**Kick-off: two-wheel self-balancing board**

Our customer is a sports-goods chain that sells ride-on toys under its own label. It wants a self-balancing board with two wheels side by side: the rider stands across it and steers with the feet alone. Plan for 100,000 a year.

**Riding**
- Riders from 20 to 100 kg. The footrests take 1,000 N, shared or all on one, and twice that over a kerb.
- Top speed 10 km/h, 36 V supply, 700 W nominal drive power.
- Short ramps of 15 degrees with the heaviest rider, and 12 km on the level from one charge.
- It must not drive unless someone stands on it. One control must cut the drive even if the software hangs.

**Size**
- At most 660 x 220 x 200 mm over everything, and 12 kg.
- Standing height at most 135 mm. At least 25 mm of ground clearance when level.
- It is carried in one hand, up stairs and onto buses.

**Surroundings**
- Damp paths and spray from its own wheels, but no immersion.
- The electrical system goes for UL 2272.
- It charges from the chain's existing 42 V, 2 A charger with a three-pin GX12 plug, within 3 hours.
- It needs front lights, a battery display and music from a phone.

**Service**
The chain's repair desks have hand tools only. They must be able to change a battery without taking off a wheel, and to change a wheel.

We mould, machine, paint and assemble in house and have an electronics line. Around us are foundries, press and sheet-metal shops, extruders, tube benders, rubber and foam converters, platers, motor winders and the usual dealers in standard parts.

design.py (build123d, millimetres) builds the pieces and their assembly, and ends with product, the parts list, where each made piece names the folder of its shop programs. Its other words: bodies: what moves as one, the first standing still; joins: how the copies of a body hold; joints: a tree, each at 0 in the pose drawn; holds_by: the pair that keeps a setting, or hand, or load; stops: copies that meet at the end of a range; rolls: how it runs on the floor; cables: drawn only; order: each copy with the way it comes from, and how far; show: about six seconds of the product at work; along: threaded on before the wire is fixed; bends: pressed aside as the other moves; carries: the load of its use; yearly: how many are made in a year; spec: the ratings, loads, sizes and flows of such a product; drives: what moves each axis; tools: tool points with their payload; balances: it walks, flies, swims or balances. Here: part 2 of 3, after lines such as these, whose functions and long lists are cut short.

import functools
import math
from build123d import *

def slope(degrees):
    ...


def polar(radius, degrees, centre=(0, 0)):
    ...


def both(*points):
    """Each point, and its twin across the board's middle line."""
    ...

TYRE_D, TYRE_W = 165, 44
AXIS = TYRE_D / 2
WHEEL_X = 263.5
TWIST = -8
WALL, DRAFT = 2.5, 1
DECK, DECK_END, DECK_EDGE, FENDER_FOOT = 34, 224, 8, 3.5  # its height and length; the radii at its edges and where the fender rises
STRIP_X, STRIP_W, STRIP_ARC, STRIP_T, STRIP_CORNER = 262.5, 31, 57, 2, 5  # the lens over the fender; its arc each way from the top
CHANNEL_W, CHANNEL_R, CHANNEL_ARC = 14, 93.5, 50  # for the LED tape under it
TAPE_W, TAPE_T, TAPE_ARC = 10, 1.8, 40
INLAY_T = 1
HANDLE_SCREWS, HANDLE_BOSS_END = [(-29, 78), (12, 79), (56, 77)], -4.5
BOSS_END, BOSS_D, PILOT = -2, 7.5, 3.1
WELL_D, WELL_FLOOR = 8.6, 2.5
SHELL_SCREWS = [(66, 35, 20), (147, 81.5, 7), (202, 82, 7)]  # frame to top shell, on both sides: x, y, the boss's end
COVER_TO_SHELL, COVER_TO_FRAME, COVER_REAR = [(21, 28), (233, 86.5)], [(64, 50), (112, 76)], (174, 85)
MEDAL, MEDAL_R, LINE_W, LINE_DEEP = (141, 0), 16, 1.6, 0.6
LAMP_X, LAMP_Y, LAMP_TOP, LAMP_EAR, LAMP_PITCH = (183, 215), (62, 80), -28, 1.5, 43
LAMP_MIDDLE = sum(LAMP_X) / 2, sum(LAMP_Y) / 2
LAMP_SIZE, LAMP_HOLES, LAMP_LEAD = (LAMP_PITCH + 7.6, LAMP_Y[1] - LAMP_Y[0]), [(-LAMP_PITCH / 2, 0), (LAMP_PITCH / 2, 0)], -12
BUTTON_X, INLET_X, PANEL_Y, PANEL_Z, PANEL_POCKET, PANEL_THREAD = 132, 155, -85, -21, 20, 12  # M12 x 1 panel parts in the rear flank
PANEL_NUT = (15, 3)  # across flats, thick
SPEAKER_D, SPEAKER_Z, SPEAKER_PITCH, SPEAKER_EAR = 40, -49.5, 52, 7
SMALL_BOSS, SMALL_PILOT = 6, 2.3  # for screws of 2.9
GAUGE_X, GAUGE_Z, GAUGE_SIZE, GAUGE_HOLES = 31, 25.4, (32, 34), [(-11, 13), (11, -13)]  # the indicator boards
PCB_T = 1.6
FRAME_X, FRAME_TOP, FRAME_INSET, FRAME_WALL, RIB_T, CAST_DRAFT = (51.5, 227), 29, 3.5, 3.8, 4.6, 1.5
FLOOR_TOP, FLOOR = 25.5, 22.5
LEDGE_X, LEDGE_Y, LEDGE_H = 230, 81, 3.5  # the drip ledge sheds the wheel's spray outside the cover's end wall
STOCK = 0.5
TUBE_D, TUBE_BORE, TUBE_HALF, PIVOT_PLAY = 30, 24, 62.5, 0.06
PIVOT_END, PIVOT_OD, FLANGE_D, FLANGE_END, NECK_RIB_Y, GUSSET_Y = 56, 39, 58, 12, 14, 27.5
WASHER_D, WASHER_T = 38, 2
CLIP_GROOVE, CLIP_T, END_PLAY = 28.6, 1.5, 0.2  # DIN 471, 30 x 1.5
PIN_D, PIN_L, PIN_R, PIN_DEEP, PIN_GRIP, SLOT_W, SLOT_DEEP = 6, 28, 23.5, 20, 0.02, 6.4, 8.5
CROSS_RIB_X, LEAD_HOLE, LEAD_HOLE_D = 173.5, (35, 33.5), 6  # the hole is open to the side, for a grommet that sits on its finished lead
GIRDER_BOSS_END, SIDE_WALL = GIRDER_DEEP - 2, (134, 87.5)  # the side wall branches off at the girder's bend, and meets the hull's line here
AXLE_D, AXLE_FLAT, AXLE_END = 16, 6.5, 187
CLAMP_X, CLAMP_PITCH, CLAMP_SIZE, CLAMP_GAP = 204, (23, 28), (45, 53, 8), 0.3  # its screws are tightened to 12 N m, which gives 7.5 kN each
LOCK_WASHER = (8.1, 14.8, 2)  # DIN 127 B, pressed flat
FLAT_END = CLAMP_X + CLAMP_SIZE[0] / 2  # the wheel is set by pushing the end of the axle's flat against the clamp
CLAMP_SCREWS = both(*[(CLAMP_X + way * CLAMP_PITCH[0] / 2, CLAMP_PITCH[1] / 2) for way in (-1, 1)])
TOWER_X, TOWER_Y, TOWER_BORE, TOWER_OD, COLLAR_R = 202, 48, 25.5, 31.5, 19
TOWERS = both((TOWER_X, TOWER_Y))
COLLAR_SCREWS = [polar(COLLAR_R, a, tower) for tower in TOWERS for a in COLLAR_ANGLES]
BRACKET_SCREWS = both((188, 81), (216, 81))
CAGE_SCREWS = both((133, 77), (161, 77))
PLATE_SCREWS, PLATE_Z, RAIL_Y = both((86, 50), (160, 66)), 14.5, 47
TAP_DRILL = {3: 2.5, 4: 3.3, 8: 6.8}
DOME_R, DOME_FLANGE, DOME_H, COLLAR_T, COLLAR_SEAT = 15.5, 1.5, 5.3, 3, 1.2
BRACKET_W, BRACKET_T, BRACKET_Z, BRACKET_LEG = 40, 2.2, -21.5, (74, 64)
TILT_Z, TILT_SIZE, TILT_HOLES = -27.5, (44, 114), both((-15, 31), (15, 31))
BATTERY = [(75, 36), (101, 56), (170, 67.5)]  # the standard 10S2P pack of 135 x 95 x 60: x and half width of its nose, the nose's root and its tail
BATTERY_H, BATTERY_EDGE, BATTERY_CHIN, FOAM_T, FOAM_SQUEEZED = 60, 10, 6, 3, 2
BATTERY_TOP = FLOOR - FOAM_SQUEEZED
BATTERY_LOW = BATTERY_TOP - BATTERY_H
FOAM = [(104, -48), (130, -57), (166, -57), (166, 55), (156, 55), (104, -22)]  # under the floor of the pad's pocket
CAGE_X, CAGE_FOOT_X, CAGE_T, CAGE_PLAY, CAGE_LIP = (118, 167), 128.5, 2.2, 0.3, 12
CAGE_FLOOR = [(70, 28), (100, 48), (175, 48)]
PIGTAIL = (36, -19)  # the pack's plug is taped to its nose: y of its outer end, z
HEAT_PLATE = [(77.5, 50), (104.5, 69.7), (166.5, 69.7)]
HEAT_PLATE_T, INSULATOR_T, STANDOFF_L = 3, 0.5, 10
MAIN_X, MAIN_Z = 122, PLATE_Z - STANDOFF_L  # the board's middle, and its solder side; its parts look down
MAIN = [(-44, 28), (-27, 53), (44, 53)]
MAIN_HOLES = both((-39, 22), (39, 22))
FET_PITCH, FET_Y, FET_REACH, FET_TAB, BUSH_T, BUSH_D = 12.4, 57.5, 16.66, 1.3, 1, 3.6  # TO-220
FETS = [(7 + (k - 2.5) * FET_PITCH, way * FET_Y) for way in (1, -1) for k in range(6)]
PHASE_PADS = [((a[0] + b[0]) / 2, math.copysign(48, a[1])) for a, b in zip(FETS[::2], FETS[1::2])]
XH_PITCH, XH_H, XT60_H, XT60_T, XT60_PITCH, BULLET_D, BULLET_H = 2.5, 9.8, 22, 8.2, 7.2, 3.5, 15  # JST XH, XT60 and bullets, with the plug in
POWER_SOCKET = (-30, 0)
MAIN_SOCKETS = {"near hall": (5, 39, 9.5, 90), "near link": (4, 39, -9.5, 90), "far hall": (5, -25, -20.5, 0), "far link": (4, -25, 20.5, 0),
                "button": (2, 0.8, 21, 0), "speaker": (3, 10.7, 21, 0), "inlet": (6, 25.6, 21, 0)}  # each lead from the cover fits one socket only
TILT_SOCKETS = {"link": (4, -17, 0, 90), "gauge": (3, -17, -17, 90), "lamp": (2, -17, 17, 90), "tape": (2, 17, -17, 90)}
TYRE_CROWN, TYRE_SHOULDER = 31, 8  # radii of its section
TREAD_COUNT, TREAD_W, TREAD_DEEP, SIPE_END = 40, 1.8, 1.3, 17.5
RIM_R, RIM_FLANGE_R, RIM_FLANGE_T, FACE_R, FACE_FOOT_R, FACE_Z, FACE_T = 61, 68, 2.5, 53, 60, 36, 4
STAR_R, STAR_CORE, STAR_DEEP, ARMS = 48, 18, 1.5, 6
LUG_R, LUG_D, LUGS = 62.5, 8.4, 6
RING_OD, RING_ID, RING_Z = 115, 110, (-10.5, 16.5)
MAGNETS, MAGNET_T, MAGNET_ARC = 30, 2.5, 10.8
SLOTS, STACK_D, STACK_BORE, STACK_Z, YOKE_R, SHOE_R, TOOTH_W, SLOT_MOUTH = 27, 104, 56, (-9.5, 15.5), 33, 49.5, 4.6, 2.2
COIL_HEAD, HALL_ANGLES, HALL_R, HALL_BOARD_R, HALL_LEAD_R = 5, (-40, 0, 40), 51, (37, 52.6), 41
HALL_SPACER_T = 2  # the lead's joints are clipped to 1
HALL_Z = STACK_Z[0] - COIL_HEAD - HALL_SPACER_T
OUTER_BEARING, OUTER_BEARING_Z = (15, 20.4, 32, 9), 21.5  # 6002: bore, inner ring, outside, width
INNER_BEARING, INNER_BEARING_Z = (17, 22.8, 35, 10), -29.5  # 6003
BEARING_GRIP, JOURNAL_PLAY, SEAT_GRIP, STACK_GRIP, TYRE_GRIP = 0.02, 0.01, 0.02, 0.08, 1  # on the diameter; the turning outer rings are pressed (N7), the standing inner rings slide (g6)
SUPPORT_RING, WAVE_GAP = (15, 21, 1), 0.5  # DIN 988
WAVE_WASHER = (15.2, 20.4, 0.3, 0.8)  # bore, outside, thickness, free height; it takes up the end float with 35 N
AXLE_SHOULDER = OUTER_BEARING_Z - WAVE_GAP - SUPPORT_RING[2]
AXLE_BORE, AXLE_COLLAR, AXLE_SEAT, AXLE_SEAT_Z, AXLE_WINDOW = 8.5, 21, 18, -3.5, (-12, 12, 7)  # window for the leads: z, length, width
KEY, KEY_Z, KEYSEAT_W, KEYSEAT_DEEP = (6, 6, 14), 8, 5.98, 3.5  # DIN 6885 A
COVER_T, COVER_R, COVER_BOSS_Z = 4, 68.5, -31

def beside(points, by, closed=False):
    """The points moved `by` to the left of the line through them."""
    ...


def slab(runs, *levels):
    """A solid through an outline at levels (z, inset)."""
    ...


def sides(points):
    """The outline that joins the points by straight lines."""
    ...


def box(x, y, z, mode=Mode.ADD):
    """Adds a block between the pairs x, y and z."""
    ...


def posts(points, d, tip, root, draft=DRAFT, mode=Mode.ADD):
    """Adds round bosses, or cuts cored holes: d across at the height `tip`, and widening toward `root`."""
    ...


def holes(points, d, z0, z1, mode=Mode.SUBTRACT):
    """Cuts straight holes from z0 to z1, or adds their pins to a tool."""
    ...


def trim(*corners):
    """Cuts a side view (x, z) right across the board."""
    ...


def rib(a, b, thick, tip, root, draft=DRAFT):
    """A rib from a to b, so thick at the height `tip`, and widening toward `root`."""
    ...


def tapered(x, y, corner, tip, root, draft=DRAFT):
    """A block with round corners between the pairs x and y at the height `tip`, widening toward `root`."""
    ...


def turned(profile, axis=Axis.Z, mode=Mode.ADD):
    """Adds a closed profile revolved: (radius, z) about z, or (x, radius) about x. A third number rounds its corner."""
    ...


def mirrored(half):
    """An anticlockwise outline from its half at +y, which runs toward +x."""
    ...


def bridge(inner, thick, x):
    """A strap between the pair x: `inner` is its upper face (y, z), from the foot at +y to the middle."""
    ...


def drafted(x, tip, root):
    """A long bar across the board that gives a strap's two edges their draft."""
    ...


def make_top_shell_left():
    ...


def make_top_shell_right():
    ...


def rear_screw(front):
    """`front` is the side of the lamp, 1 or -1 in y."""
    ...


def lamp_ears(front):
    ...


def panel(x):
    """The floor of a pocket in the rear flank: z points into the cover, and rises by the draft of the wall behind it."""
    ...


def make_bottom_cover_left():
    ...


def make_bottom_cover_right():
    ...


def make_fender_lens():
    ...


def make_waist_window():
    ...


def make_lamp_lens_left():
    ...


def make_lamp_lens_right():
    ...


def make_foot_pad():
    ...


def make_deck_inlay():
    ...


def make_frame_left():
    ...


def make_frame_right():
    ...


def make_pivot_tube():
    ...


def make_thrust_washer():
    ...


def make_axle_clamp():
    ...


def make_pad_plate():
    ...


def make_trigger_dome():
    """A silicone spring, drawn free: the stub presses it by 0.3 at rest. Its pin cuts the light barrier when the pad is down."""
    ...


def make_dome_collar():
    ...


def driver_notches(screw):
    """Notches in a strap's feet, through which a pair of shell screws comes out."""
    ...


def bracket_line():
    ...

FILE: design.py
def make_tilt_bracket():
    x, under = (TOWER_X - BRACKET_W / 2, TOWER_X + BRACKET_W / 2), BRACKET_Z - BRACKET_T
    bosses = [(TOWER_X + u, v) for u, v in TILT_HOLES]
    with BuildPart() as bracket:
        add(bridge(bracket_line(), BRACKET_T, x))
        add([rib((u, -BRACKET_LEG[1]), (u, BRACKET_LEG[1]), 1.4, under - 2, under + 1) for u in (x[0] + 1.4, x[1] - 1.4)])
        add(drafted(x, TILT_Z, BOSS_END), mode=Mode.INTERSECT)
        posts(bosses, SMALL_BOSS, TILT_Z, under + 1)
        posts(bosses, SMALL_BOSS, BRACKET_Z + 2.5, under + 1)
        posts(bosses, SMALL_PILOT - 0.1, BRACKET_Z + 2.5, TILT_Z, DRAFT / 2, Mode.SUBTRACT)
        add([tapered((u - 9, u + 9), (v - 6, v + 6), 2, under - 0.5, BRACKET_Z + 0.5) for u, v in TOWERS], mode=Mode.SUBTRACT)
        holes(BRACKET_SCREWS, 4.5, BOSS_END - BRACKET_T, BOSS_END)
        add(driver_notches(SHELL_SCREWS[2]), mode=Mode.SUBTRACT)
    return bracket.part


def cage_line():
    side = BATTERY[-1][1] + 0.5
    return [(CAGE_SCREWS[0][1] + 5, BOSS_END), (side + 1, BOSS_END), (side, BATTERY_LOW + 6), (side - 6, BATTERY_LOW)]


def cage_floor():
    """The floor's upper face (x, z), from the lip behind the pack to the lip before its nose."""
    (nose, _), (shoulder, _), (tail, _) = BATTERY
    top = BATTERY_LOW + CAGE_LIP
    return [(tail + CAGE_PLAY + 0.3, top), (tail + CAGE_PLAY, BATTERY_LOW), (shoulder, BATTERY_LOW), (nose - CAGE_PLAY, BATTERY_LOW + BATTERY_CHIN), (nose - CAGE_PLAY - 0.2, top)]


def cage_slant():
    """What the strap leaves out before its feet (x, z), to pass under the girders."""
    return [(CAGE_X[0] - 1, BATTERY_LOW + 8), (CAGE_FOOT_X, BOSS_END - 5), (CAGE_FOOT_X + 0.3, 0), (CAGE_X[0] - 1, 0)]


def make_battery_cage():
    """A strap on four screws, and a ribbed floor under the whole pack with a lip at each end."""
    under, middle = BATTERY_LOW - CAGE_T, sum(CAGE_X) / 2
    with BuildPart() as floor:
        with BuildSketch(Plane.XZ):
            Polygon(*cage_floor(), *beside(cage_floor(), CAGE_T)[::-1], align=None)
        extrude(amount=BATTERY[-1][1], both=True)
        add(slab(sides(mirrored(CAGE_FLOOR)), (under, 0), (BOSS_END, (under - BOSS_END) * slope(DRAFT))), mode=Mode.INTERSECT)
    with BuildPart() as cage:
        add(bridge(cage_line(), CAGE_T, CAGE_X))
        add(drafted(CAGE_X, under, BOSS_END), mode=Mode.INTERSECT)
        trim(*cage_slant())
        add(floor.part)
        add([rib((u, -48), (u, 48), 1.4, under - 2.5, under + 1) for u in (CAGE_X[0] + 2, middle, CAGE_X[1] - 2)])
        add([rib((BATTERY[1][0] + 1, v), (CAGE_X[1] - 2, v), 1.4, under - 2.5, under + 1) for v in (-40, -15, 15, 40)])
        with BuildSketch(Plane(origin=(middle, 0, BATTERY_LOW))):
            with GridLocations(22, 27.5, 2, 3):
                RectangleRounded(13, 16, 2)
        extrude(amount=-CAGE_T, mode=Mode.SUBTRACT)
        holes(CAGE_SCREWS, 4.5, BOSS_END - CAGE_T, BOSS_END)
        add(driver_notches(SHELL_SCREWS[1]), mode=Mode.SUBTRACT)
    return cage.part


def make_battery_foam():
    with BuildPart() as foam:
        with BuildSketch() as flat:
            Polygon(*FOAM, align=None)
            fillet(flat.vertices(), 4)
        extrude(amount=FOAM_T)
    return foam.part


def make_heat_plate():
    with BuildPart() as plate:
        with BuildSketch() as flat:
            Polygon(*mirrored(HEAT_PLATE), align=None)
            fillet(flat.vertices(), 3)
            with Locations(*[(x, y + math.copysign(3, y)) for x, y in PLATE_SCREWS[2:]]):
                SlotCenterToCenter(6, 4.5, rotation=90, mode=Mode.SUBTRACT)
            for places, d in ((PLATE_SCREWS[:2], 4.5), ([(MAIN_X + x, y) for x, y in MAIN_HOLES], 4.2), ([(MAIN_X + x, y) for x, y in FETS], 3)):
                with Locations(*places):
                    Circle(d / 2, mode=Mode.SUBTRACT)
        extrude(amount=HEAT_PLATE_T)
    return plate.part


def make_insulator():
    with BuildPart() as strip:
        with BuildSketch():
            with Locations((0, -4.8)):
                RectangleRounded(6 * FET_PITCH, 17.6, 1.5)
            with GridLocations(FET_PITCH, 0, 6, 1):
                Circle(BUSH_D / 2, mode=Mode.SUBTRACT)
        extrude(amount=INSULATOR_T)
    return strip.part


# ---- Hub motor

def lugs():
    return [polar(LUG_R, 360 * (k + 0.5) / LUGS) for k in range(LUGS)]


def tyre_body(inset=0):
    """The smooth tyre, or what is left `inset` under its tread."""
    with BuildPart() as ring:
        with BuildSketch(Plane.XZ) as section:
            with Locations((TYRE_D / 2 - TYRE_CROWN, 0)):
                Circle(TYRE_CROWN - inset)
            with Locations((RIM_R - 1, 0)):
                Rectangle(TYRE_CROWN, TYRE_W - 2 * inset, align=(Align.MIN, Align.CENTER), mode=Mode.INTERSECT)
            fillet(section.vertices().filter_by(lambda v: v.X > RIM_R and abs(v.Y) > 1), TYRE_SHOULDER - inset)
        revolve()
    return ring.part


def make_tyre():
    side, low, bore = TYRE_W / 2, RIM_FLANGE_R + 0.8, RIM_R - TYRE_GRIP / 2
    with BuildPart() as groove:  # a cross groove with its dash, and the short groove in the other shoulder
        box((low, TYRE_D), (-TREAD_W / 2, TREAD_W / 2), (-1.5, side + 1))
        box((low, TYRE_D), (-TREAD_W / 2, TREAD_W / 2), (-side - 1, -SIPE_END))
        add(Rot(0, 0, 180) * tyre_body(TREAD_DEEP), mode=Mode.SUBTRACT)
        box((TYRE_D / 2 - 2, TYRE_D), (-2.8, 2.8), (8, side))  # the dash runs out toward the shoulder
    with BuildPart() as tyre:
        add(tyre_body())
        turned([(0, -side), (bore + 1, -side), (bore, 1 - side), (bore + 0.7, side - 1), (bore + 1.7, side), (0, side)], mode=Mode.SUBTRACT)
        posts(lugs(), LUG_D, -side, side, DRAFT / 2, Mode.SUBTRACT)
        add([Rot(0, 0, 180 * (k + 0.5) / TREAD_COUNT) * Rot(180 * (k % 2), 0, 0) * groove.part for k in range(2 * TREAD_COUNT)], mode=Mode.SUBTRACT)
    return tyre.part


def hub_casting():
    side, inside, seat, bearing = TYRE_W / 2, FACE_Z - FACE_T, RING_OD / 2, OUTER_BEARING[2] / 2
    shoulder = OUTER_BEARING_Z + OUTER_BEARING[3]
    with BuildPart() as hub:
        turned([(0, FACE_Z), (FACE_R - 1, FACE_Z), (FACE_R + 0.4, FACE_Z - 0.8), (FACE_FOOT_R, side + RIM_FLANGE_T, 1.5), (RIM_FLANGE_R, side + RIM_FLANGE_T), (RIM_FLANGE_R, side),
                (RIM_R + 0.7, side), (RIM_R, -side), (seat - 0.3, -side), (seat - 1.1, side + 1), (FACE_R - 1.5, inside, 1.5), (bearing + 4.4, inside, 1.5), (bearing + 4, OUTER_BEARING_Z),
                (bearing - 0.3, OUTER_BEARING_Z), (bearing - 0.6, shoulder - STOCK), (bearing - 2.5, shoulder - STOCK), (bearing - 2.7, inside), (0, inside)])
        with BuildPart():  # lugs for the cover's screws, which also key the tyre
            posts(lugs(), LUG_D, -side, side + 1, DRAFT / 2)
        with PolarLocations(0, ARMS, 30):
            add(rib((bearing + 2, 0), (FACE_R + 1.5, 0), 2, inside - 4, inside + 0.5, 3))
        with BuildSketch(Plane.XY.offset(FACE_Z)) as star:
            Circle(STAR_R)
            with PolarLocations(0, ARMS, 30):
                Polygon((STAR_CORE - 3.5, -2.6), (STAR_R + 2, -14), (STAR_R + 2, 14), (STAR_CORE - 3.5, 2.6), align=None, mode=Mode.SUBTRACT)
            fillet([v for v in star.vertices() if len(star.edges().filter_by(lambda e: v in e.vertices()).filter_by(GeomType.LINE))], 2.8)
        extrude(amount=-STAR_DEEP, mode=Mode.SUBTRACT)
    return hub.part


def make_hub():
    side, seat, bearing = TYRE_W / 2, RING_OD / 2 + 0.03, (OUTER_BEARING[2] - BEARING_GRIP) / 2
    shoulder = OUTER_BEARING_Z + OUTER_BEARING[3]
    with BuildPart() as hub:
        add(hub_casting())
        turned([(0, -side), (seat + 0.5, -side), (seat, 0.5 - side), (seat, RING_Z[1]), (0, RING_Z[1])], mode=Mode.SUBTRACT)
        turned([(0, OUTER_BEARING_Z), (bearing + 0.5, OUTER_BEARING_Z), (bearing, OUTER_BEARING_Z + 0.5), (bearing, shoulder), (0, shoulder)], mode=Mode.SUBTRACT)
        holes(lugs(), 4, -side, 10 - side)
        holes(lugs(), TAP_DRILL[4], -side, 12.5 - side)
    return hub.part


def motor_cover_section(stock):
    """Radius and z; the spigot and the bearing's seat have `stock` on them, with draft."""
    face, spigot, seat, top = -TYRE_W / 2, RING_OD / 2 - 0.02, (INNER_BEARING[2] - BEARING_GRIP) / 2, INNER_BEARING_Z + INNER_BEARING[3]
    out = face - COVER_T
    spigot_side = [(spigot + 1.4 * stock, face), (spigot + stock, face + 3)] if stock else [(spigot, face), (spigot, face + 2.5), (spigot - 0.5, face + 3)]
    seat_side = [(seat - stock, top), (seat - 1.6 * stock, INNER_BEARING_Z + stock), (13, INNER_BEARING_Z + stock)] if stock else [(seat + 0.5, top), (seat, top - 0.5), (seat, INNER_BEARING_Z), (13, INNER_BEARING_Z)]
    return [(13, COVER_BOSS_Z), (22.5, COVER_BOSS_Z), (30, out), (COVER_R - 0.3, out), (COVER_R, face), *spigot_side, (spigot - 3, face + 3), (spigot - 3.3, face - 1, 1),
            (29, face - 1), (23.5, out - 0.5), (21.6, out - 0.5, 1), (21.2, top), *seat_side]


def make_motor_cover():
    with BuildPart() as cover:
        turned(motor_cover_section(0))
        with Locations([Location((x, y, -TYRE_W / 2 - COVER_T), (180, 0, 0)) for x, y in lugs()]):
            CounterSinkHole(2.25, 4.5, COVER_T + 0.1, 90)
    return cover.part


def make_rotor_ring():
    with BuildPart() as ring:
        with BuildSketch(Plane.XY.offset(RING_Z[0])):
            Circle(RING_OD / 2)
            Circle(RING_ID / 2, mode=Mode.SUBTRACT)
        extrude(amount=RING_Z[1] - RING_Z[0])
        chamfer(ring.edges().filter_by(GeomType.CIRCLE), 0.4)
    return ring.part


def axle_section():
    """The axle's outside (radius, z), from the end in the frame outward."""
    end, step, collar, tip = AXLE_END - WHEEL_X, LEDGE_X + 0.5 - WHEEL_X, INNER_BEARING_Z + INNER_BEARING[3], OUTER_BEARING_Z + OUTER_BEARING[3]
    shank, inner, ring, seat, outer = (d / 2 for d in (AXLE_D, INNER_BEARING[0] - JOURNAL_PLAY, AXLE_COLLAR, AXLE_SEAT + SEAT_GRIP, OUTER_BEARING[0] - JOURNAL_PLAY))
    shoulder, lead = AXLE_SHOULDER, 0.4
    return [(shank - lead, end), (shank, end + lead), (shank, step), (inner, step + 1), (inner, collar), (ring, collar), (ring, AXLE_SEAT_Z), (seat, AXLE_SEAT_Z),
            (seat, shoulder - lead), (seat - lead, shoulder), (outer, shoulder), (outer, tip - lead), (outer - lead, tip), (0, tip)]


def make_axle():
    end, (window_z, window_l, window_w) = AXLE_END - WHEEL_X, AXLE_WINDOW
    with BuildPart() as axle:
        turned([(0, end)] + axle_section())
        turned([(0, end), (AXLE_BORE / 2 + 0.5, end), (AXLE_BORE / 2, end + 0.5), (AXLE_BORE / 2, window_z + window_l / 2), (0, window_z + window_l / 2 + 1.5)], mode=Mode.SUBTRACT)
        box((AXLE_FLAT, AXLE_D), (-AXLE_D, AXLE_D), (end, FLAT_END - WHEEL_X), Mode.SUBTRACT)
        for floor, z, long, wide in ((0, window_z, window_l, window_w), (AXLE_SEAT / 2 - KEYSEAT_DEEP, KEY_Z, KEY[2], KEYSEAT_W)):
            with BuildSketch(Plane.YZ.offset(floor)):
                with Locations((0, z)):
                    SlotOverall(long, wide, rotation=90)
            extrude(amount=AXLE_COLLAR, mode=Mode.SUBTRACT)
    return axle.part


def carrier_section(stock):
    """Radius and z of the stator's carrier: a hub, a web and a rim with a shoulder."""
    bore, rim, (low, high) = AXLE_SEAT / 2, (STACK_BORE + STACK_GRIP) / 2, STACK_Z
    rim_side = [(rim + 1.8 * stock, high - stock), (rim + 0.8 * stock, low)] if stock else [(rim, high), (rim, low + 0.5), (rim - 0.5, low)]
    bore_side = [(bore - 0.8 * stock, AXLE_SEAT_Z), (bore - 1.8 * stock, high + 4)] if stock else [(bore + 0.5, AXLE_SEAT_Z), (bore, AXLE_SEAT_Z + 0.5), (bore, high + 4)]
    return [(rim + 2.3, high + 4), (rim + 2.5, rim_side[0][1]), *rim_side, (rim - 2.8, low), (rim - 3.5, high + 0.5, 1), (bore + 5.7, high + 0.5, 1), (bore + 5.2, AXLE_SEAT_Z), *bore_side]


def carrier_holes():
    return [polar(19.5, 60 * k + 30) for k in range(6)]


def make_stator_carrier():
    with BuildPart() as carrier:
        turned(carrier_section(0))
        posts(carrier_holes(), 7, STACK_Z[1] + 4, STACK_Z[1], 3, Mode.SUBTRACT)
        box((0, AXLE_SEAT / 2 + 2.8), (-KEY[0] / 2, KEY[0] / 2), (AXLE_SEAT_Z, STACK_Z[1] + 4), Mode.SUBTRACT)
    return carrier.part


def make_hall_spacer():
    """Pressboard between the coil heads and the Hall board, with a notch for the lead's joints."""
    inner, outer = HALL_BOARD_R[0], SHOE_R - 1
    with BuildPart() as spacer:
        with BuildSketch() as flat:
            Circle(outer)
            Circle(inner, mode=Mode.SUBTRACT)
            Polygon((0, 0), polar(2 * outer, -46), polar(2 * outer, 46), align=None, mode=Mode.INTERSECT)
            Rectangle(2 * (HALL_LEAD_R + 2.5), 19, mode=Mode.SUBTRACT)
            fillet(flat.vertices().filter_by(lambda v: abs(v.Y) > 1), 1)
        extrude(amount=HALL_SPACER_T)
    return spacer.part


# ---- Circuit boards, bare

def board(points, places=(), d=3.2, corner=1.5):
    with BuildPart() as bare:
        with BuildSketch() as flat:
            Polygon(*points, align=None)
            fillet(flat.vertices(), corner)
            if places:
                with Locations(*places):
                    Circle(d / 2, mode=Mode.SUBTRACT)
        extrude(amount=PCB_T)
    return bare.part


def oblong(size):
    return mirrored([(-size[0] / 2, size[1] / 2), (size[0] / 2, size[1] / 2)])


def hall_outline():
    return [polar(HALL_BOARD_R[1], a) for a in range(-48, 49, 8)] + [polar(HALL_BOARD_R[0], a) for a in range(48, -49, -8)]


def make_main_board():
    with BuildPart() as bare:
        add(board(mirrored(MAIN), MAIN_HOLES))
        holes(both((POWER_SOCKET[0], XT60_PITCH / 2)), 4.5, 0, PCB_T)
        holes(PHASE_PADS, 2.15, 0, PCB_T)
    return bare.part


def make_tilt_board():
    return board(oblong(TILT_SIZE), TILT_HOLES)


def make_lamp_board():
    return board(oblong(LAMP_SIZE), LAMP_HOLES)


def make_gauge_board():
    return board(oblong(GAUGE_SIZE), GAUGE_HOLES, 2.4)


def make_hall_board():
    return board(hall_outline())


# ---- Bought parts

def cross_recess(d, top):
    box((-0.45 * d, 0.45 * d), (-0.11 * d, 0.11 * d), (top - 0.45 * d, top), Mode.SUBTRACT)
    box((-0.11 * d, 0.11 * d), (-0.45 * d, 0.45 * d), (top - 0.45 * d, top), Mode.SUBTRACT)


def make_pan_screw(d, length, head, high, pointed=False):
    tip = [(0.1 * d, -length), (d / 2, 0.8 * d - length)] if pointed else [(0.39 * d, -length), (d / 2, 0.12 * d - length)]
    with BuildPart() as screw:
        turned([(0, -length), *tip, (d / 2, 0), (head / 2, 0), (head / 2, 0.45 * high), (0.31 * head, high), (0, high)])
        cross_recess(d, high)
    return screw.part


def make_socket_screw(d, length, countersunk=False):
    head = [(d / 2, -0.62 * d), (1.12 * d, 0), (0, 0)] if countersunk else [(d / 2, 0), (0.875 * d, 0), (0.875 * d, 0.1 * d), (0.7 * d, 0.37 * d), (0.42 * d, 0.55 * d), (0, 0.55 * d)]
    with BuildPart() as screw:
        turned([(0, -length), (0.42 * d, -length), (d / 2, 0.08 * d - length), *head])
        with BuildSketch(Plane.XY.offset(head[-1][1])):
            RegularPolygon(0.3125 * d, 6, major_radius=False)
        extrude(amount=-(0.45 if countersunk else 0.33) * d, mode=Mode.SUBTRACT)
    return screw.part


def make_sleeve(bore, outside, length):
    with BuildPart() as sleeve:
        with BuildSketch():
            Circle(outside / 2)
            Circle(bore / 2, mode=Mode.SUBTRACT)
        extrude(amount=length)
    return sleeve.part


def make_wave_washer():
    """Three waves, drawn free."""
    bore, outside, thick, high = WAVE_WASHER
    rims = [Edge.make_spline([(*polar(d / 2, a), polar((high - thick) / 2, 3 * a, ((high - thick) / 2, 0))[0]) for a in range(0, 360, 15)], periodic=True) for d in (bore, outside)]
    with BuildPart() as washer:
        add(Solid.extrude(Face.make_surface_from_curves(*rims), (0, 0, thick)))
    return washer.part


def make_bearing_outer(sizes):
    """The outer ring with its balls and seals."""
    bore, inner, outside, wide = sizes
    with BuildPart() as ring:
        turned([(inner / 2 + 0.05, 0.3), (outside / 2 - 2, 0.3), (outside / 2 - 2, 0), (outside / 2, 0), (outside / 2, wide), (outside / 2 - 2, wide), (outside / 2 - 2, wide - 0.3), (inner / 2 + 0.05, wide - 0.3)])
        chamfer(ring.edges().filter_by(GeomType.CIRCLE).group_by(SortBy.RADIUS)[-1], 0.3)
    return ring.part


def make_bearing_inner(sizes):
    with BuildPart() as ring:
        add(make_sleeve(*sizes[:2], sizes[3]))
        chamfer(ring.edges().filter_by(GeomType.CIRCLE).group_by(SortBy.RADIUS)[0], 0.3)
    return ring.part


def make_stop_pin():
    with BuildPart() as pin:
        Cylinder(PIN_D / 2, PIN_L, align=(Align.CENTER, Align.CENTER, Align.MIN))
        chamfer(pin.edges().filter_by(GeomType.CIRCLE), 0.6)
    return pin.part


def make_grommet():
    bore, waist, lip = 2, LEAD_HOLE_D / 2, LEAD_HOLE_D / 2 + 1.5
    with BuildPart() as grommet:
        turned([(bore, -1.5, 0.6), (lip, -1.5, 1), (lip, 0), (waist, 0), (waist, FRAME_WALL), (lip, FRAME_WALL), (lip, FRAME_WALL + 1.5, 1), (bore, FRAME_WALL + 1.5, 0.6)])
    return grommet.part


def make_lead_bush():
    """An oval grommet for the axle's window, with its lip on z = 0."""
    long, wide = AXLE_WINDOW[1:]
    with BuildPart() as bush:
        for more, low, high, mode in ((0.4, -5.5, 0, Mode.ADD), (1.6, 0, 1, Mode.ADD), (-1.2, -5.5, 1, Mode.SUBTRACT)):
            with BuildSketch(Plane.XY.offset(low)):
                SlotOverall(long + more, wide + more)
            extrude(amount=high - low, mode=mode)
    return bush.part


def make_retaining_ring():
    with BuildPart() as ring:
        with BuildSketch():
            with Locations((-0.7, 0)):
                Circle(CLIP_GROOVE / 2 + 2.8)
            with Locations(*both((CLIP_GROOVE / 2 + 2.3, 3.4))):
                Circle(2.6)
                Circle(1, mode=Mode.SUBTRACT)
            Circle(CLIP_GROOVE / 2, mode=Mode.SUBTRACT)
            Rectangle(TUBE_D, 1.8, align=(Align.MIN, Align.CENTER), mode=Mode.SUBTRACT)
        extrude(amount=CLIP_T)
    return ring.part


def make_key():
    with BuildPart() as key:
        with BuildSketch(Plane.YZ):
            SlotOverall(KEY[2], KEY[0], rotation=90)
        extrude(amount=KEY[1])
    return key.part


def make_magnet():
    with BuildPart() as magnet:
        with BuildSketch(Plane.XZ):
            with Locations(((RING_ID - MAGNET_T) / 2 - 0.02, sum(STACK_Z) / 2)):
                Rectangle(MAGNET_T, STACK_Z[1] - STACK_Z[0])
        revolve(revolution_arc=MAGNET_ARC)
    return magnet.part

def make_stator_core():
    # Fifty laminations, with a notch for each Hall sensor; the stack is one body
    pitch = 360 / SLOTS
    with BuildPart() as core:
        with BuildSketch(Plane.XY.offset(STACK_Z[0])):
            Circle(STACK_D / 2)
            Circle(STACK_BORE / 2, mode=Mode.SUBTRACT)
            flank = [polar(r, pitch / 2 - math.degrees(math.asin(TOOTH_W / 2 / r))) for r in (YOKE_R, SHOE_R)]
            with PolarLocations(0, SLOTS):
                Polygon(*mirrored([*flank, (SHOE_R + 0.8, SLOT_MOUTH / 2), (STACK_D, SLOT_MOUTH / 2)]), align=None, mode=Mode.SUBTRACT)
        extrude(amount=STACK_Z[1] - STACK_Z[0])
        with PolarLocations(HALL_R, len(HALL_ANGLES), HALL_ANGLES[0], HALL_ANGLES[-1] - HALL_ANGLES[0], endpoint=True):
            with Locations((0, 0, STACK_Z[0])):
                Box(2.4, 4.2, 6, mode=Mode.SUBTRACT)
    return core.part


def make_winding():
    # A coil on each tooth, and the ring of links between them; the turns are one body
    high = STACK_Z[1] - STACK_Z[0]
    with BuildPart() as coil:
        for r, wide, head in ((YOKE_R + 1, 7.4, COIL_HEAD), (SHOE_R - 1, 10.4, COIL_HEAD)):
            with BuildSketch(Plane(origin=(r, 0, sum(STACK_Z) / 2), x_dir=(0, 1, 0), z_dir=(1, 0, 0))):
                RectangleRounded(wide, high + 2 * head, 3)
        loft(ruled=True)
        box((YOKE_R, SHOE_R), (-TOOTH_W / 2 - 0.1, TOOTH_W / 2 + 0.1), STACK_Z, Mode.SUBTRACT)
    with BuildPart() as winding:
        with PolarLocations(0, SLOTS, 180 / SLOTS):
            add(coil.part)
        turned([(YOKE_R, STACK_Z[0] - 1), (YOKE_R + 2, STACK_Z[0] - 1), (YOKE_R + 2, STACK_Z[0] - 3.5), (YOKE_R, STACK_Z[0] - 3.5)])
    return winding.part


def make_hall_sensor():
    legs = STACK_Z[0] - HALL_Z
    with BuildPart() as sensor:
        box((-0.75, 0.75), (-2, 2), (legs, legs + 3))
        for y in (-1.27, 0, 1.27):
            box((-0.2, 0.2), (y - 0.2, y + 0.2), (0, legs))
    return sensor.part


def make_mosfet():
    """TO-220 about its screw hole, lying on z = 0; its legs are bent up to the board, and end in their solder."""
    reach = STANDOFF_L - HEAT_PLATE_T - INSULATOR_T
    with BuildPart() as fet:
        box((-5, 5), (-12.9, 2.8), (0, FET_TAB))
        box((-5, 5), (-12.9, -3.7), (0, 4.5))
        holes([(0, 0)], 3.7, 0, FET_TAB)
        for x in (-2.54, 0, 2.54):
            box((x - 0.4, x + 0.4), (-FET_REACH - 0.25, -12.9), (2.3, 2.8))
            box((x - 0.4, x + 0.4), (-FET_REACH - 0.25, -FET_REACH + 0.25), (2.3, reach))
            posts([(x, -FET_REACH)], 1, reach - 0.6, reach, 38)
    return fet.part


def make_insulating_bush():
    """Its spigot runs through tab and insulator, which closes round it: no air lies between the tab and the screw."""
    end = -FET_TAB - INSULATOR_T
    with BuildPart() as bush:
        turned([(1.55, BUSH_T), (3, BUSH_T), (3, 0), (BUSH_D / 2, 0), (BUSH_D / 2, end), (1.55, end)])
    return bush.part


def make_light_barrier():
    with BuildPart() as fork:
        box((-6.9, 6.9), (-3.1, 3.1), (0, 10))
        box((-2.5, 2.5), (-3.1, 3.1), (2.5, 10), Mode.SUBTRACT)
    return fork.part


def make_xh_socket(ways):
    half = (ways - 1) * XH_PITCH / 2 + 2.45
    with BuildPart() as socket:
        box((-half, half), (-2.9, 2.9), (0, 7))
        box((0.8 - half, half - 0.8), (-2.1, 2.1), (2, 7), Mode.SUBTRACT)
        box((-0.6, 0.6), (0, 2.9), (3, 7), Mode.SUBTRACT)
    return socket.part


def make_xh_plug(ways):
    half = (ways - 1) * XH_PITCH / 2 + 1.65
    with BuildPart() as plug:
        box((-half, half), (-2.12, 2.12), (2, XH_H))
        box((-half - 0.8, half + 0.8), (-2.1, 2.1), (XH_H - 1, XH_H))
        box((-0.5, 0.5), (0, 2.8), (3.2, XH_H))  # its key
    return plug.part


def xt60(inset):
    return mirrored([(inset - 7.8, XT60_T / 2 - inset), (5.3 - inset / 2, XT60_T / 2 - inset), (7.8 - inset, 1.6 - inset / 2)])


def make_xt60_socket():
    with BuildPart() as socket:
        for inset, z, mode in ((0, 0, Mode.ADD), (0.8, 7, Mode.SUBTRACT)):
            with BuildSketch(Plane.XY.offset(z)):
                Polygon(*xt60(inset), align=None)
            extrude(amount=14 - z, mode=mode)
    return socket.part


def make_xt60_plug():
    with BuildPart() as plug:
        for inset, z in ((0.78, 7), (0, 14)):
            with BuildSketch(Plane.XY.offset(z)):
                Polygon(*xt60(inset), align=None)
            extrude(amount=XT60_H - z)
    return plug.part


def make_bullet_socket():
    with BuildPart() as socket:
        turned([(0, 0), (2.25, 0), (2.25, 8), (BULLET_D / 2, 8), (BULLET_D / 2, 1.5), (0, 1.5)])
    return socket.part


def make_bullet_plug():
    """Its sprung pin, and the insulating sleeve."""
    pin = BULLET_D / 2 + 0.02
    with BuildPart() as plug:
        turned([(0, 2), (pin - 0.4, 2), (pin, 2.6), (pin, 8), (2.75, 8), (2.75, BULLET_H), (0, BULLET_H)])
    return plug.part


def make_battery():
    # Twenty cells lie along x in nested layers of seven, six and seven; the tapered nose holds the protection board
    (nose, _), (shoulder, _), (tail, half) = BATTERY
    with BuildPart() as pack:
        with BuildSketch(Plane(origin=(nose, 0, BATTERY_LOW + BATTERY_H / 2), x_dir=(0, 1, 0), z_dir=(1, 0, 0))):
            RectangleRounded(2 * half, BATTERY_H, BATTERY_EDGE)
        extrude(amount=tail - nose)
        chamfer(pack.faces().sort_by(Axis.X)[-1].edges(), 1)
        add(slab(sides(mirrored(BATTERY[:2] + [(shoulder, half + 1), (tail, half + 1)])), (BATTERY_LOW - 1, 0), (BATTERY_TOP + 1, 0)), mode=Mode.INTERSECT)
        trim((nose, BATTERY_LOW), (shoulder, BATTERY_LOW), (nose, BATTERY_LOW + BATTERY_CHIN))
    return pack.part


def make_power_button():
    with BuildPart() as button:
        turned([(0, -2.5), (4.5, -2.5), (4.5, -1), (5, -1), (5, -1.5), (6.5, -1.5), (7, 0), (PANEL_THREAD / 2, 0), (PANEL_THREAD / 2, 12), (5, 12), (5, 18), (0, 18)])
    return button.part


def make_charge_inlet():
    """GX12, three pins and a key."""
    with BuildPart() as inlet:
        turned([(0, 5), (4.6, 5), (4.6, -2), (7, -2), (7.5, -1.5), (7.5, 0), (PANEL_THREAD / 2, 0), (PANEL_THREAD / 2, 11), (4.5, 11), (4.5, 15), (0, 15)])
        with Locations((0, 0, 2.5)), PolarLocations(2.3, 3, 60):
            Cylinder(0.5, 5)
        box((3.8, 4.8), (-0.6, 0.6), (1, 5))
    return inlet.part


def make_inlet_cap():
    """A rubber plug for the inlet's mouth, with a tab to pull it by."""
    with BuildPart() as cap:
        turned([(0, -3.5), (7.5, -3.5, 0.8), (7.5, -2), (4.7, -2), (4.7, 0.3), (4.3, 0.8), (3.4, 0.8), (3.4, -2), (0, -2)])
        box((-3, 3), (-0.8, 0.8), (-8, -3.5))
    return cap.part


def make_panel_nut():
    with BuildPart() as nut:
        with BuildSketch():
            RegularPolygon(PANEL_NUT[0] / 2, 6, major_radius=False)
            Circle(PANEL_THREAD / 2, mode=Mode.SUBTRACT)
        extrude(amount=PANEL_NUT[1])
    return nut.part


def make_speaker():
    """With its receiver and amplifier on the back of the magnet."""
    r = SPEAKER_D / 2
    with BuildPart() as speaker:
        turned([(0, 2), (5, 2.5), (6, 5), (r - 3, 1), (r - 2.5, 0), (r, 0), (r, SPEAKER_EAR + 1.5), (11, 10.5), (11, 15), (0, 15)])
        with BuildSketch(Plane.XY.offset(SPEAKER_EAR)):
            SlotCenterToCenter(SPEAKER_PITCH, 7, rotation=90)
            with Locations(*both((0, SPEAKER_PITCH / 2))):
                Circle(1.6, mode=Mode.SUBTRACT)
        extrude(amount=1.5)
        box((-14, 14), (-11, 11), (15, 17.5))
    return speaker.part


def make_led_tape():
    with BuildPart() as tape:
        with BuildSketch(Plane.XY.rotated((90 - TAPE_ARC, 0, 0))):
            with Locations((STRIP_X, CHANNEL_R + TAPE_T / 2)):
                Rectangle(TAPE_W, TAPE_T)
        revolve(axis=Axis.X, revolution_arc=2 * TAPE_ARC)
    return tape.part


# ---- Places

LEFT, RIGHT = HALVES = Location((0, 0, AXIS), (0, 0, 180)), Location((0, 0, AXIS), (TWIST, 0, 0))
FRONTS = (1, -1)  # the lamps' side of each half
OVER, OUTWARD = Rot(180, 0, 0), Rot(0, 90, 0)
MOTOR = Pos(WHEEL_X, 0, 0) * OUTWARD
MOTORS = [half * MOTOR for half in HALVES]
MAIN_BOARD, TILT_BOARD = Pos(MAIN_X, 0, MAIN_Z) * OVER, Pos(TOWER_X, 0, TILT_Z) * OVER
PLATE_FACE = PLATE_Z - HEAT_PLATE_T
PIGTAIL_X = BATTERY[0][0] - XT60_T / 2
PIGTAIL_PLACE = RIGHT * Pos(PIGTAIL_X, PIGTAIL[0] - XT60_H, PIGTAIL[1]) * Rot(-90, 0, 90)
CLAMP_FACE = -AXLE_FLAT - CLAMP_SIZE[2]
FET_PLACES = [LEFT * Pos(MAIN_X + x, y, PLATE_FACE - INSULATOR_T) * Rot(0, 0, 180 * (y > 0)) * OVER for x, y in FETS]


def upward(halves, points, z):
    """Screws that go in from below, with their heads against z."""
    return [half * Pos(x, y, z) * OVER for half in halves for x, y in points]


def socket_place(on, socket):
    ways, x, y, turn = socket
    return on * Pos(x, y, PCB_T) * Rot(0, 0, turn)


# Each XH socket: ways, place, board
SOCKETS = [(s[0], socket_place(LEFT * MAIN_BOARD, s), "Main board-1") for s in MAIN_SOCKETS.values()]
SOCKETS += [(s[0], socket_place(half * TILT_BOARD, s), f"Tilt board-{k + 1}") for k, half in enumerate(HALVES) for s in TILT_SOCKETS.values()]


def sockets(ways):
    return [place for n, place, on in SOCKETS if n == ways]


if __name__ == "__main__":
    pad, plate, inlay, fender_lens, pane, tape = make_foot_pad(), make_pad_plate(), make_deck_inlay(), make_fender_lens(), make_waist_window(), make_led_tape()
    washer, ring, clamp, dome, collar, bracket = make_thrust_washer(), make_retaining_ring(), make_axle_clamp(), make_trigger_dome(), make_dome_collar(), make_tilt_bracket()
    tilt_board, lamp_board, gauge_board, hall_board = make_tilt_board(), make_lamp_board(), make_gauge_board(), make_hall_board()
    tyre, hub, motor_cover, rotor_ring, magnet = make_tyre(), make_hub(), make_motor_cover(), make_rotor_ring(), make_magnet()
    axle, key, carrier, core, winding, hall = make_axle(), make_key(), make_stator_carrier(), make_stator_core(), make_winding(), make_hall_sensor()
    outer_race, outer_ring = make_bearing_outer(OUTER_BEARING), make_bearing_inner(OUTER_BEARING)
    inner_race, inner_ring = make_bearing_outer(INNER_BEARING), make_bearing_inner(INNER_BEARING)
    fet, bush, insulator, standoff, barrier, nut = make_mosfet(), make_insulating_bush(), make_insulator(), make_sleeve(3, 4.2, STANDOFF_L), make_light_barrier(), make_panel_nut()
    grommet, lead_bush, support_ring = make_grommet(), make_lead_bush(), make_sleeve(SUPPORT_RING[0] + 0.1, *SUPPORT_RING[1:])
    hall_spacer, wave_washer, lock_washer = make_hall_spacer(), make_wave_washer(), make_sleeve(*LOCK_WASHER)
    xt60_male, xt60_female, bullet_socket, bullet_plug = make_xt60_socket(), make_xt60_plug(), make_bullet_socket(), make_bullet_plug()
    socket, plug = ({ways: make(ways) for ways in range(2, 7)} for make in (make_xh_socket, make_xh_plug))
    m3x6, m3x8, m4x10, m8x25, sunk_m4 = make_pan_screw(3, 6, 5.6, 2.4), make_pan_screw(3, 8, 5.6, 2.4), make_pan_screw(4, 10, 8, 3.1), make_socket_screw(8, 25), make_socket_screw(4, 12, True)
    long_screw, small_screw, tiny_screw = make_pan_screw(3.9, 13, 7.4, 3.2, True), make_pan_screw(2.9, 9.5, 5.5, 2.4, True), make_pan_screw(2.2, 6.5, 4.2, 1.8, True)
    seat = BOSS_END - WELL_FLOOR
    assembly = Compound(children=[
        LEFT * make_frame_left(),  # Left frame-1
        RIGHT * make_frame_right(),  # Right frame-1
        LEFT * OUTWARD * make_pivot_tube(),  # Pivot tube-1
        LEFT * OUTWARD * Pos(0, 0, -TUBE_HALF - 1) * make_sleeve(TUBE_BORE - 1.6, TUBE_BORE + 0.4, 2 * TUBE_HALF + 2),  # Waist sleeve-1
        *[half * Pos(*LEAD_HOLE, 0) * grommet for half in HALVES],  # Grommet
        *[half * Pos(x, 0, 0) * OUTWARD * washer for half, x in ((LEFT, PIVOT_END), (RIGHT, PIVOT_END), (LEFT, -WASHER_T / 2))],  # Thrust washer
        *[half * Pos(PIVOT_END + WASHER_T + END_PLAY + 0.05, 0, 0) * OUTWARD * ring for half in HALVES],  # Retaining ring
        LEFT * Pos(PIN_DEEP - PIN_L, 0, -PIN_R) * OUTWARD * make_stop_pin(),  # Stop pin-1
        LEFT * make_top_shell_left(),  # Left top shell-1
        RIGHT * make_top_shell_right(),  # Right top shell-1
        LEFT * make_bottom_cover_left(),  # Left bottom cover-1
        RIGHT * make_bottom_cover_right(),  # Right bottom cover-1
        *[half * pad for half in HALVES],  # Foot pad
        *[half * plate for half in HALVES],  # Pad plate
        *[half * Pos(0, 0, DECK - INLAY_T) * inlay for half in HALVES],  # Deck inlay
        *[half * fender_lens for half in HALVES],  # Fender lens
        *[half * tape for half in HALVES],  # LED tape
        *[half * pane for half in HALVES],  # Waist window
        LEFT * Pos(GAUGE_X, 0, GAUGE_Z) * gauge_board,  # Status board-1
        RIGHT * Pos(GAUGE_X, 0, GAUGE_Z) * gauge_board,  # Charge gauge board-1
        *[p * tiny_screw for p in upward(HALVES, [(GAUGE_X + x, y) for x, y in GAUGE_HOLES], GAUGE_Z)],  # Gauge screw
        *[p * long_screw for half in HALVES for x, y, end in SHELL_SCREWS for p in upward([half], both((x, y)), end - WELL_FLOOR)],  # Shell screw
        *[half * Pos(x, y, BOSS_END) * dome for half in HALVES for x, y in TOWERS],  # Trigger dome
        *[half * Pos(x, y, BOSS_END) * collar for half in HALVES for x, y in TOWERS],  # Dome collar
        *[p * m3x8 for p in upward(HALVES, COLLAR_SCREWS, BOSS_END - COLLAR_T)],  # Collar screw
        *[p * axle for p in MOTORS],  # Axle
        *[p * Pos(AXLE_SEAT / 2 - KEYSEAT_DEEP, 0, KEY_Z) * key for p in MOTORS],  # Key
        *[p * Pos(AXLE_COLLAR / 2, 0, AXLE_WINDOW[0]) * OUTWARD * lead_bush for p in MOTORS],  # Lead bush
        *[p * carrier for p in MOTORS],  # Stator carrier
        *[p * Pos(0, 0, AXLE_SHOULDER) * support_ring for p in MOTORS],  # Support ring
        *[p * Pos(0, 0, OUTER_BEARING_Z - WAVE_GAP) * wave_washer for p in MOTORS],  # Wave washer
        *[p * core for p in MOTORS],  # Stator core
        *[p * winding for p in MOTORS],  # Winding
        *[p * Pos(0, 0, HALL_Z) * hall_spacer for p in MOTORS],  # Hall spacer
        *[p * Pos(0, 0, HALL_Z) * OVER * hall_board for p in MOTORS],  # Hall board
        *[p * Rot(0, 0, a) * Pos(HALL_R, 0, HALL_Z) * hall for p in MOTORS for a in HALL_ANGLES],  # Hall sensor
        *[p * Pos(0, 0, OUTER_BEARING_Z) * outer_ring for p in MOTORS],  # Hub bearing inner
        *[p * Pos(0, 0, OUTER_BEARING_Z) * outer_race for p in MOTORS],  # Hub bearing outer
        *[p * Pos(0, 0, INNER_BEARING_Z) * inner_ring for p in MOTORS],  # Cover bearing inner
        *[p * Pos(0, 0, INNER_BEARING_Z) * inner_race for p in MOTORS],  # Cover bearing outer
        *[p * hub for p in MOTORS],  # Hub
        *[p * rotor_ring for p in MOTORS],  # Rotor ring
        *[p * Rot(0, 0, 360 * k / MAGNETS) * magnet for p in MOTORS for k in range(MAGNETS)],  # Magnet
        *[p * motor_cover for p in MOTORS],  # Motor cover
        *[p * sunk_m4 for p in upward(MOTORS, lugs(), -TYRE_W / 2 - COVER_T)],  # Motor screw
        *[p * tyre for p in MOTORS],  # Tyre
        *[half * Pos(CLAMP_X, 0, CLAMP_FACE) * clamp for half in HALVES],  # Axle clamp
        *[p * lock_washer for p in upward(HALVES, CLAMP_SCREWS, CLAMP_FACE)],  # Lock washer
        *[p * m8x25 for p in upward(HALVES, CLAMP_SCREWS, CLAMP_FACE - LOCK_WASHER[2])],  # Clamp screw
        *[half * bracket for half in HALVES],  # Tilt bracket
        *[p * m4x10 for p in upward(HALVES, BRACKET_SCREWS, BOSS_END - BRACKET_T)],  # Bracket screw
        *[half * TILT_BOARD * tilt_board for half in HALVES],  # Tilt board
        *[half * Pos(x, y, TILT_Z) * barrier for half in HALVES for x, y in TOWERS],  # Light barrier
        *[p * small_screw for p in upward(HALVES, [(TOWER_X + x, y) for x, y in TILT_HOLES], TILT_Z - PCB_T)],  # Tilt board screw
        LEFT * Pos(0, 0, PLATE_FACE) * make_heat_plate(),  # Heat plate-1
        *[p * standoff for p in upward([LEFT], [(MAIN_X + x, y) for x, y in MAIN_HOLES], PLATE_Z)],  # Standoff
        *[LEFT * Pos(MAIN_X + (FETS[0][0] + FETS[-1][0]) / 2, way * FET_Y, PLATE_FACE - INSULATOR_T) * Rot(0, 0, 90 - 90 * way) * insulator for way in (1, -1)],  # Insulator
        *[p * fet for p in FET_PLACES],  # MOSFET
        *[p * Pos(0, 0, FET_TAB) * bush for p in FET_PLACES],  # Insulating bush
        *[p * Pos(0, 0, FET_TAB + BUSH_T) * m3x6 for p in FET_PLACES],  # MOSFET screw
        LEFT * MAIN_BOARD * make_main_board(),  # Main board-1
        *[p * m3x6 for p in upward([LEFT], [(MAIN_X + x, y) for x, y in MAIN_HOLES], MAIN_Z - PCB_T)],  # Main board screw
        *[p * m4x10 for p in upward([LEFT], PLATE_SCREWS, PLATE_FACE)],  # Plate screw
        socket_place(LEFT * MAIN_BOARD, (2, *POWER_SOCKET, 90)) * xt60_male,  # Power socket-1
        socket_place(LEFT * MAIN_BOARD, (2, *POWER_SOCKET, 90)) * xt60_female,  # Power plug-1
        *[LEFT * MAIN_BOARD * Pos(x, y, PCB_T) * bullet_socket for x, y in PHASE_PADS],  # Phase socket
        *[LEFT * MAIN_BOARD * Pos(x, y, PCB_T) * bullet_plug for x, y in PHASE_PADS],  # Phase plug
        *[p * socket[2] for p in sockets(2)],  # Socket 2 way
        *[p * socket[3] for p in sockets(3)],  # Socket 3 way
        *[p * socket[4] for p in sockets(4)],  # Socket 4 way
        *[p * socket[5] for p in sockets(5)],  # Socket 5 way
        *[p * socket[6] for p in sockets(6)],  # Socket 6 way
        *[p * plug[2] for p in sockets(2)],  # Plug 2 way
        *[p * plug[3] for p in sockets(3)],  # Plug 3 way
        *[p * plug[4] for p in sockets(4)],  # Plug 4 way
        *[p * plug[5] for p in sockets(5)],  # Plug 5 way
        *[p * plug[6] for p in sockets(6)],  # Plug 6 way
        RIGHT * Pos(0, 0, FLOOR - FOAM_T) * make_battery_foam(),  # Battery foam-1
        RIGHT * make_battery(),  # Battery-1
        PIGTAIL_PLACE * xt60_female,  # Battery plug-1
        PIGTAIL_PLACE * xt60_male,  # Battery lead plug-1
        RIGHT * make_battery_cage(),  # Battery cage-1
        *[p * m4x10 for p in upward([RIGHT], CAGE_SCREWS, BOSS_END - CAGE_T)],  # Cage screw
        LEFT * make_lamp_lens_left(),  # Left lamp lens-1
        RIGHT * make_lamp_lens_right(),  # Right lamp lens-1
        *[half * Pos(LAMP_MIDDLE[0], front * LAMP_MIDDLE[1], LAMP_TOP + PCB_T) * OVER * lamp_board for half, front in zip(HALVES, FRONTS)],  # Lamp board
        *[half * Pos(x, y, LAMP_TOP + PCB_T) * small_screw for half, front in zip(HALVES, FRONTS) for x, y in lamp_ears(front)],  # Lamp screw
        LEFT * panel(BUTTON_X) * make_power_button(),  # Power button-1
        LEFT * panel(INLET_X) * make_charge_inlet(),  # Charge inlet-1
        LEFT * panel(INLET_X) * make_inlet_cap(),  # Inlet cap-1
        *[LEFT * panel(x) * Pos(0, 0, WALL) * nut for x in (BUTTON_X, INLET_X)],  # Panel nut
        LEFT * Pos(*MEDAL, SPEAKER_Z) * make_speaker(),  # Speaker-1
        *[LEFT * Pos(x, y, SPEAKER_Z + SPEAKER_EAR + 1.5) * small_screw for x, y in both((MEDAL[0], SPEAKER_PITCH / 2))],  # Speaker screw
        *[p * long_screw for p in upward(HALVES, both(*COVER_TO_SHELL), seat)],  # Cover tapping screw
        *[p * m4x10 for half, front in zip(HALVES, FRONTS) for p in upward([half], both(*COVER_TO_FRAME), GIRDER_BOSS_END - WELL_FLOOR) + upward([half], rear_screw(front), seat)],  # Cover screw
        *[p * long_screw for p in upward([RIGHT], HANDLE_SCREWS, HANDLE_BOSS_END - WELL_FLOOR)],  # Handle screw
    ])


# ---- The product

SIDES, PAIR = ("left", "right"), ("red", "black")
EACH_HALF = {"Thrust washer": 1, "Retaining ring": 1, "Support ring": 1, "Deck inlay": 1, "Fender lens": 1, "LED tape": 1, "Waist window": 1, "Gauge screw": 2,
             "Shell screw": 6, "Trigger dome": 2, "Dome collar": 2, "Collar screw": 6, "Axle": 1, "Key": 1, "Stator carrier": 1, "Stator core": 1, "Winding": 1, "Hall board": 1,
             "Hall sensor": 3, "Hub bearing inner": 1, "Cover bearing inner": 1, "Axle clamp": 1, "Clamp screw": 4, "Tilt bracket": 1, "Bracket screw": 4, "Tilt board": 1,
             "Light barrier": 2, "Tilt board screw": 4, "Lamp board": 1, "Lamp screw": 2, "Cover tapping screw": 4, "Cover screw": 5, "Grommet": 1, "Lead bush": 1,
             "Wave washer": 1, "Hall spacer": 1, "Lock washer": 4}
EACH_WHEEL = {"Hub": 1, "Rotor ring": 1, "Magnet": MAGNETS, "Motor cover": 1, "Motor screw": LUGS, "Tyre": 1, "Hub bearing outer": 1, "Cover bearing outer": 1}
EACH_PEDAL = {"Foot pad": 1, "Pad plate": 1}
GAUGES = ("Status board-1", "Charge gauge board-1")


def numbered(name, count, first=1):
    return [f"{name}-{k}" for k in range(first, first + count)]


def own(k, *names):
    """The copies of these pieces in the left (0) or right (1) half."""
    count = EACH_HALF | EACH_WHEEL | EACH_PEDAL
    return [copy for name in names for copy in (numbered(name, count[name], k * count[name] + 1) if name in count else [f"{SIDES[k].title()} {name}-1"])]


def connectors(kind, board_name):
    """The sockets or plugs on a board."""
    return [f"{kind} {ways} way-{sum(s[0] == ways for s in SOCKETS[:i + 1])}" for i, (ways, place, on) in enumerate(SOCKETS) if on == board_name]


def spot(half, x, y, z):
    return [round(v, 3) for v in (half * Pos(x, y, z)).position]


def way(half, x, y, z):
    return [round(v, 5) for v in (half * Pos(x, y, z)).position - half.position]


def joins(k):
    # The tyre is stretched onto the rim, keyed by the lugs and trapped between flange and cover
    pairs = [("Foot pad", "Pad plate", "snap"), ("Deck inlay", "top shell", "glue"), ("Fender lens", "top shell", "glue"), ("LED tape", "top shell", "glue"), ("Waist window", "top shell", "glue"),
             ("Key", "Axle", "press"), ("Stator carrier", "Axle", "press"), ("Stator core", "Stator carrier", "press"), ("Hall sensor", "Hall board", "solder"),
             ("Hall spacer", "Winding", "glue"), ("Hall board", "Hall spacer", "glue"), ("Hub bearing outer", "Hub", "press"), ("Cover bearing outer", "Motor cover", "press"),
             ("Rotor ring", "Hub", "glue"), ("Magnet", "Rotor ring", "glue"), ("Tyre", "Hub", "press"), ("Light barrier", "Tilt board", "solder"),
             ("Grommet", "frame", "snap"), ("Lead bush", "Axle", "press")]
    return [[copy, *own(k, on), how] for name, on, how in pairs for copy in own(k, name)] + plugged(f"Tilt board-{k + 1}")


def plugged(board_name):
    # Every plug holds by its contacts' springs and a dab of silicone
    return [join for s, p in zip(connectors("Socket", board_name), connectors("Plug", board_name)) for join in ([s, board_name, "solder"], [p, s, "press"])]


def put(copies, direction=None, travel=20):
    return {"put": copies, "from": direction, "travel": travel} if direction else {"put": copies}


def groups(k):
    """What is built aside for one half."""
    side, half = SIDES[k], HALVES[k]
    up, down, out, inward = way(half, 0, 0, 1), way(half, 0, 0, -1), way(half, 1, 0, 0), way(half, -1, 0, 0)
    steps = {
        "hall": [put(own(k, "Hall board")), put(own(k, "Hall sensor", "Hall spacer"), out)],
        "stator": [put(own(k, "Axle")), put(own(k, "Key", "Lead bush"), down), put(own(k, "Stator carrier"), out, 40), put(own(k, "Support ring"), out), put(own(k, "Wave washer"), out),
                   put(own(k, "Stator core", "Winding"), inward, 100), put([f"@{side} hall"], inward, 80)],
        "motor cover": [put(own(k, "Motor cover")), put(own(k, "Cover bearing outer", "Cover bearing inner"), out)],
        "motor": [put(own(k, "Hub")), put(own(k, "Hub bearing outer", "Hub bearing inner"), inward, 60), put(own(k, "Rotor ring"), inward, 45), put(own(k, "Magnet"), inward, 45),
                  put(own(k, "Tyre"), inward, 50), put([f"@{side} stator"], inward, 60), put([f"@{side} motor cover"], inward, 65), put(own(k, "Motor screw"), inward)],
        "pedal": [put(own(k, "Foot pad")), put(own(k, "Pad plate"), down)],
        "top": [put(own(k, "top shell")), put(own(k, "LED tape", "Deck inlay", "Waist window"), up, 70), put(own(k, "Fender lens"), up, 50), put([GAUGES[k]], down, 35), put(own(k, "Gauge screw"), down, 35)],
        "tilt board": [put(own(k, "Tilt board")), put(own(k, "Light barrier"), up), put(connectors("Socket", f"Tilt board-{k + 1}"), down)],
        "tilt unit": [put(own(k, "Tilt bracket")), put([f"@{side} tilt board"], down), put(own(k, "Tilt board screw"), down)],
        "cover": [put(own(k, "bottom cover")), put(own(k, "lamp lens"), up, 50), put(own(k, "Lamp board"), up, 35), put(own(k, "Lamp screw"), up, 40)]}
    if k == 0:
        rear, inside = (way(half * panel(0), 0, 0, z) for z in (-1, 1))
        steps["cover"] += [put(["Power button-1", "Charge inlet-1"], rear, 40), put(numbered("Panel nut", 2), inside, 25), put(["Inlet cap-1"], rear),
                           put(["Speaker-1"], up, 55), put(numbered("Speaker screw", 2), up, 55)]
    return [{"group": f"{side} {name}", "steps": each} for name, each in steps.items()]


def fitting(k):
    """Pad, top shell, foot switches and motor go onto a frame half."""
    side, up, down = SIDES[k], way(HALVES[k], 0, 0, 1), way(HALVES[k], 0, 0, -1)
    return [put(own(k, "Grommet"), way(HALVES[k], 0, 1, 0)), put([f"@{side} pedal"], up, 40), put([f"@{side} top"], up, 60), put(own(k, "Shell screw"), down, 60), put(own(k, "Trigger dome"), down, 40), put(own(k, "Dome collar"), down, 40),
            put(own(k, "Collar screw"), down, 40), put([f"@{side} motor"], down, 120), put(own(k, "Axle clamp"), down, 80), put(own(k, "Lock washer"), down, 80),
            put(own(k, "Clamp screw"), down, 95)]


def closing(k):
    side, down = SIDES[k], way(HALVES[k], 0, 0, -1)
    return [put([f"@{side} tilt unit"], down, 85), put(own(k, "Bracket screw"), down, 95), put(connectors("Plug", f"Tilt board-{k + 1}"), down, 55),
            put([f"@{side} cover"], down, 90), put(own(k, "Cover tapping screw", "Cover screw") + numbered("Handle screw", 3) * k, down, 95)]


def made(material, finish, folder=None):
    return {"material": material, "finish": finish, "folder": folder}


def bought(name, finish, material, grams, **more):
    return {"bought": name, "finish": finish, "material": material, "grams": grams, **more}


BLUE, BLACK, RUBBER, SMOKE, PCB = "#1558c0 paint", "black plastic", "#3c4046 rubber", "#15171c plastic", "green plastic"
PANEL = {"male": True, "d": PANEL_THREAD, "pitch": 1, "from": [0, 0, 0], "to": [0, 0, 11]}
STATOR = "wound stator of a brushless hub motor, 27 slots, 104 x 25, 36 V 350 W, 0.65 N m/A, 0.3 ohm"
PIECES = {
    "Left frame": made("aluminium A380", "aluminium"), "Right frame": made("aluminium A380", "aluminium"),
    "Pivot tube": made("structural steel S355", "steel"), "Thrust washer": made("copper", "copper"), "Axle clamp": made("structural steel S355", "zinc steel"),
    "Left top shell": made("ABS", BLUE), "Right top shell": made("ABS", BLUE), "Left bottom cover": made("ABS", BLUE), "Right bottom cover": made("ABS", BLUE),
    "Foot pad": made("rubber NR", RUBBER), "Deck inlay": made("rubber NR", "#585c62 rubber"), "Pad plate": made("ABS", BLACK),
    "Fender lens": made("PC", SMOKE), "Waist window": made("PC", SMOKE), "Left lamp lens": made("PC", "clear"), "Right lamp lens": made("PC", "clear"),
    "Trigger dome": made("silicone", "dark grey rubber"), "Dome collar": made("ABS", BLACK), "Tilt bracket": made("ABS", BLACK), "Battery cage": made("ABS V0", BLACK),
    "Battery foam": made("foam", "black foam"), "Heat plate": made("aluminium 5052-H32", "aluminium"), "Insulator": made("silicone", "grey rubber"), "Hall spacer": made("card", "grey card"),
    "Axle": made("steel C45", "blackened steel"), "Stator carrier": made("aluminium A380", "aluminium"), "Rotor ring": made("mild steel S235", "steel"),
    "Hub": made("aluminium A380", "#232326 paint"), "Motor cover": made("aluminium A380", "#232326 paint"), "Tyre": made("rubber NR", "black rubber"),
    "Main board": made("FR4", PCB), "Tilt board": made("FR4", PCB), "Hall board": made("FR4", PCB), "Lamp board": made("FR4", PCB),
    "Status board": made("FR4", "blue plastic"), "Charge gauge board": made("FR4", "blue plastic"),
    "Stator core": bought(STATOR, "steel", "electrical steel", 690), "Winding": bought(STATOR, "copper", "copper", 400),
    "Magnet": bought("neodymium arc magnet N38SH 25 x 10 x 2.5", "nickel", "neodymium", 4.7),
    "Hall sensor": bought("Hall latch DRV5013, TO-92S, 5 V", BLACK, "plastic", 0.1),
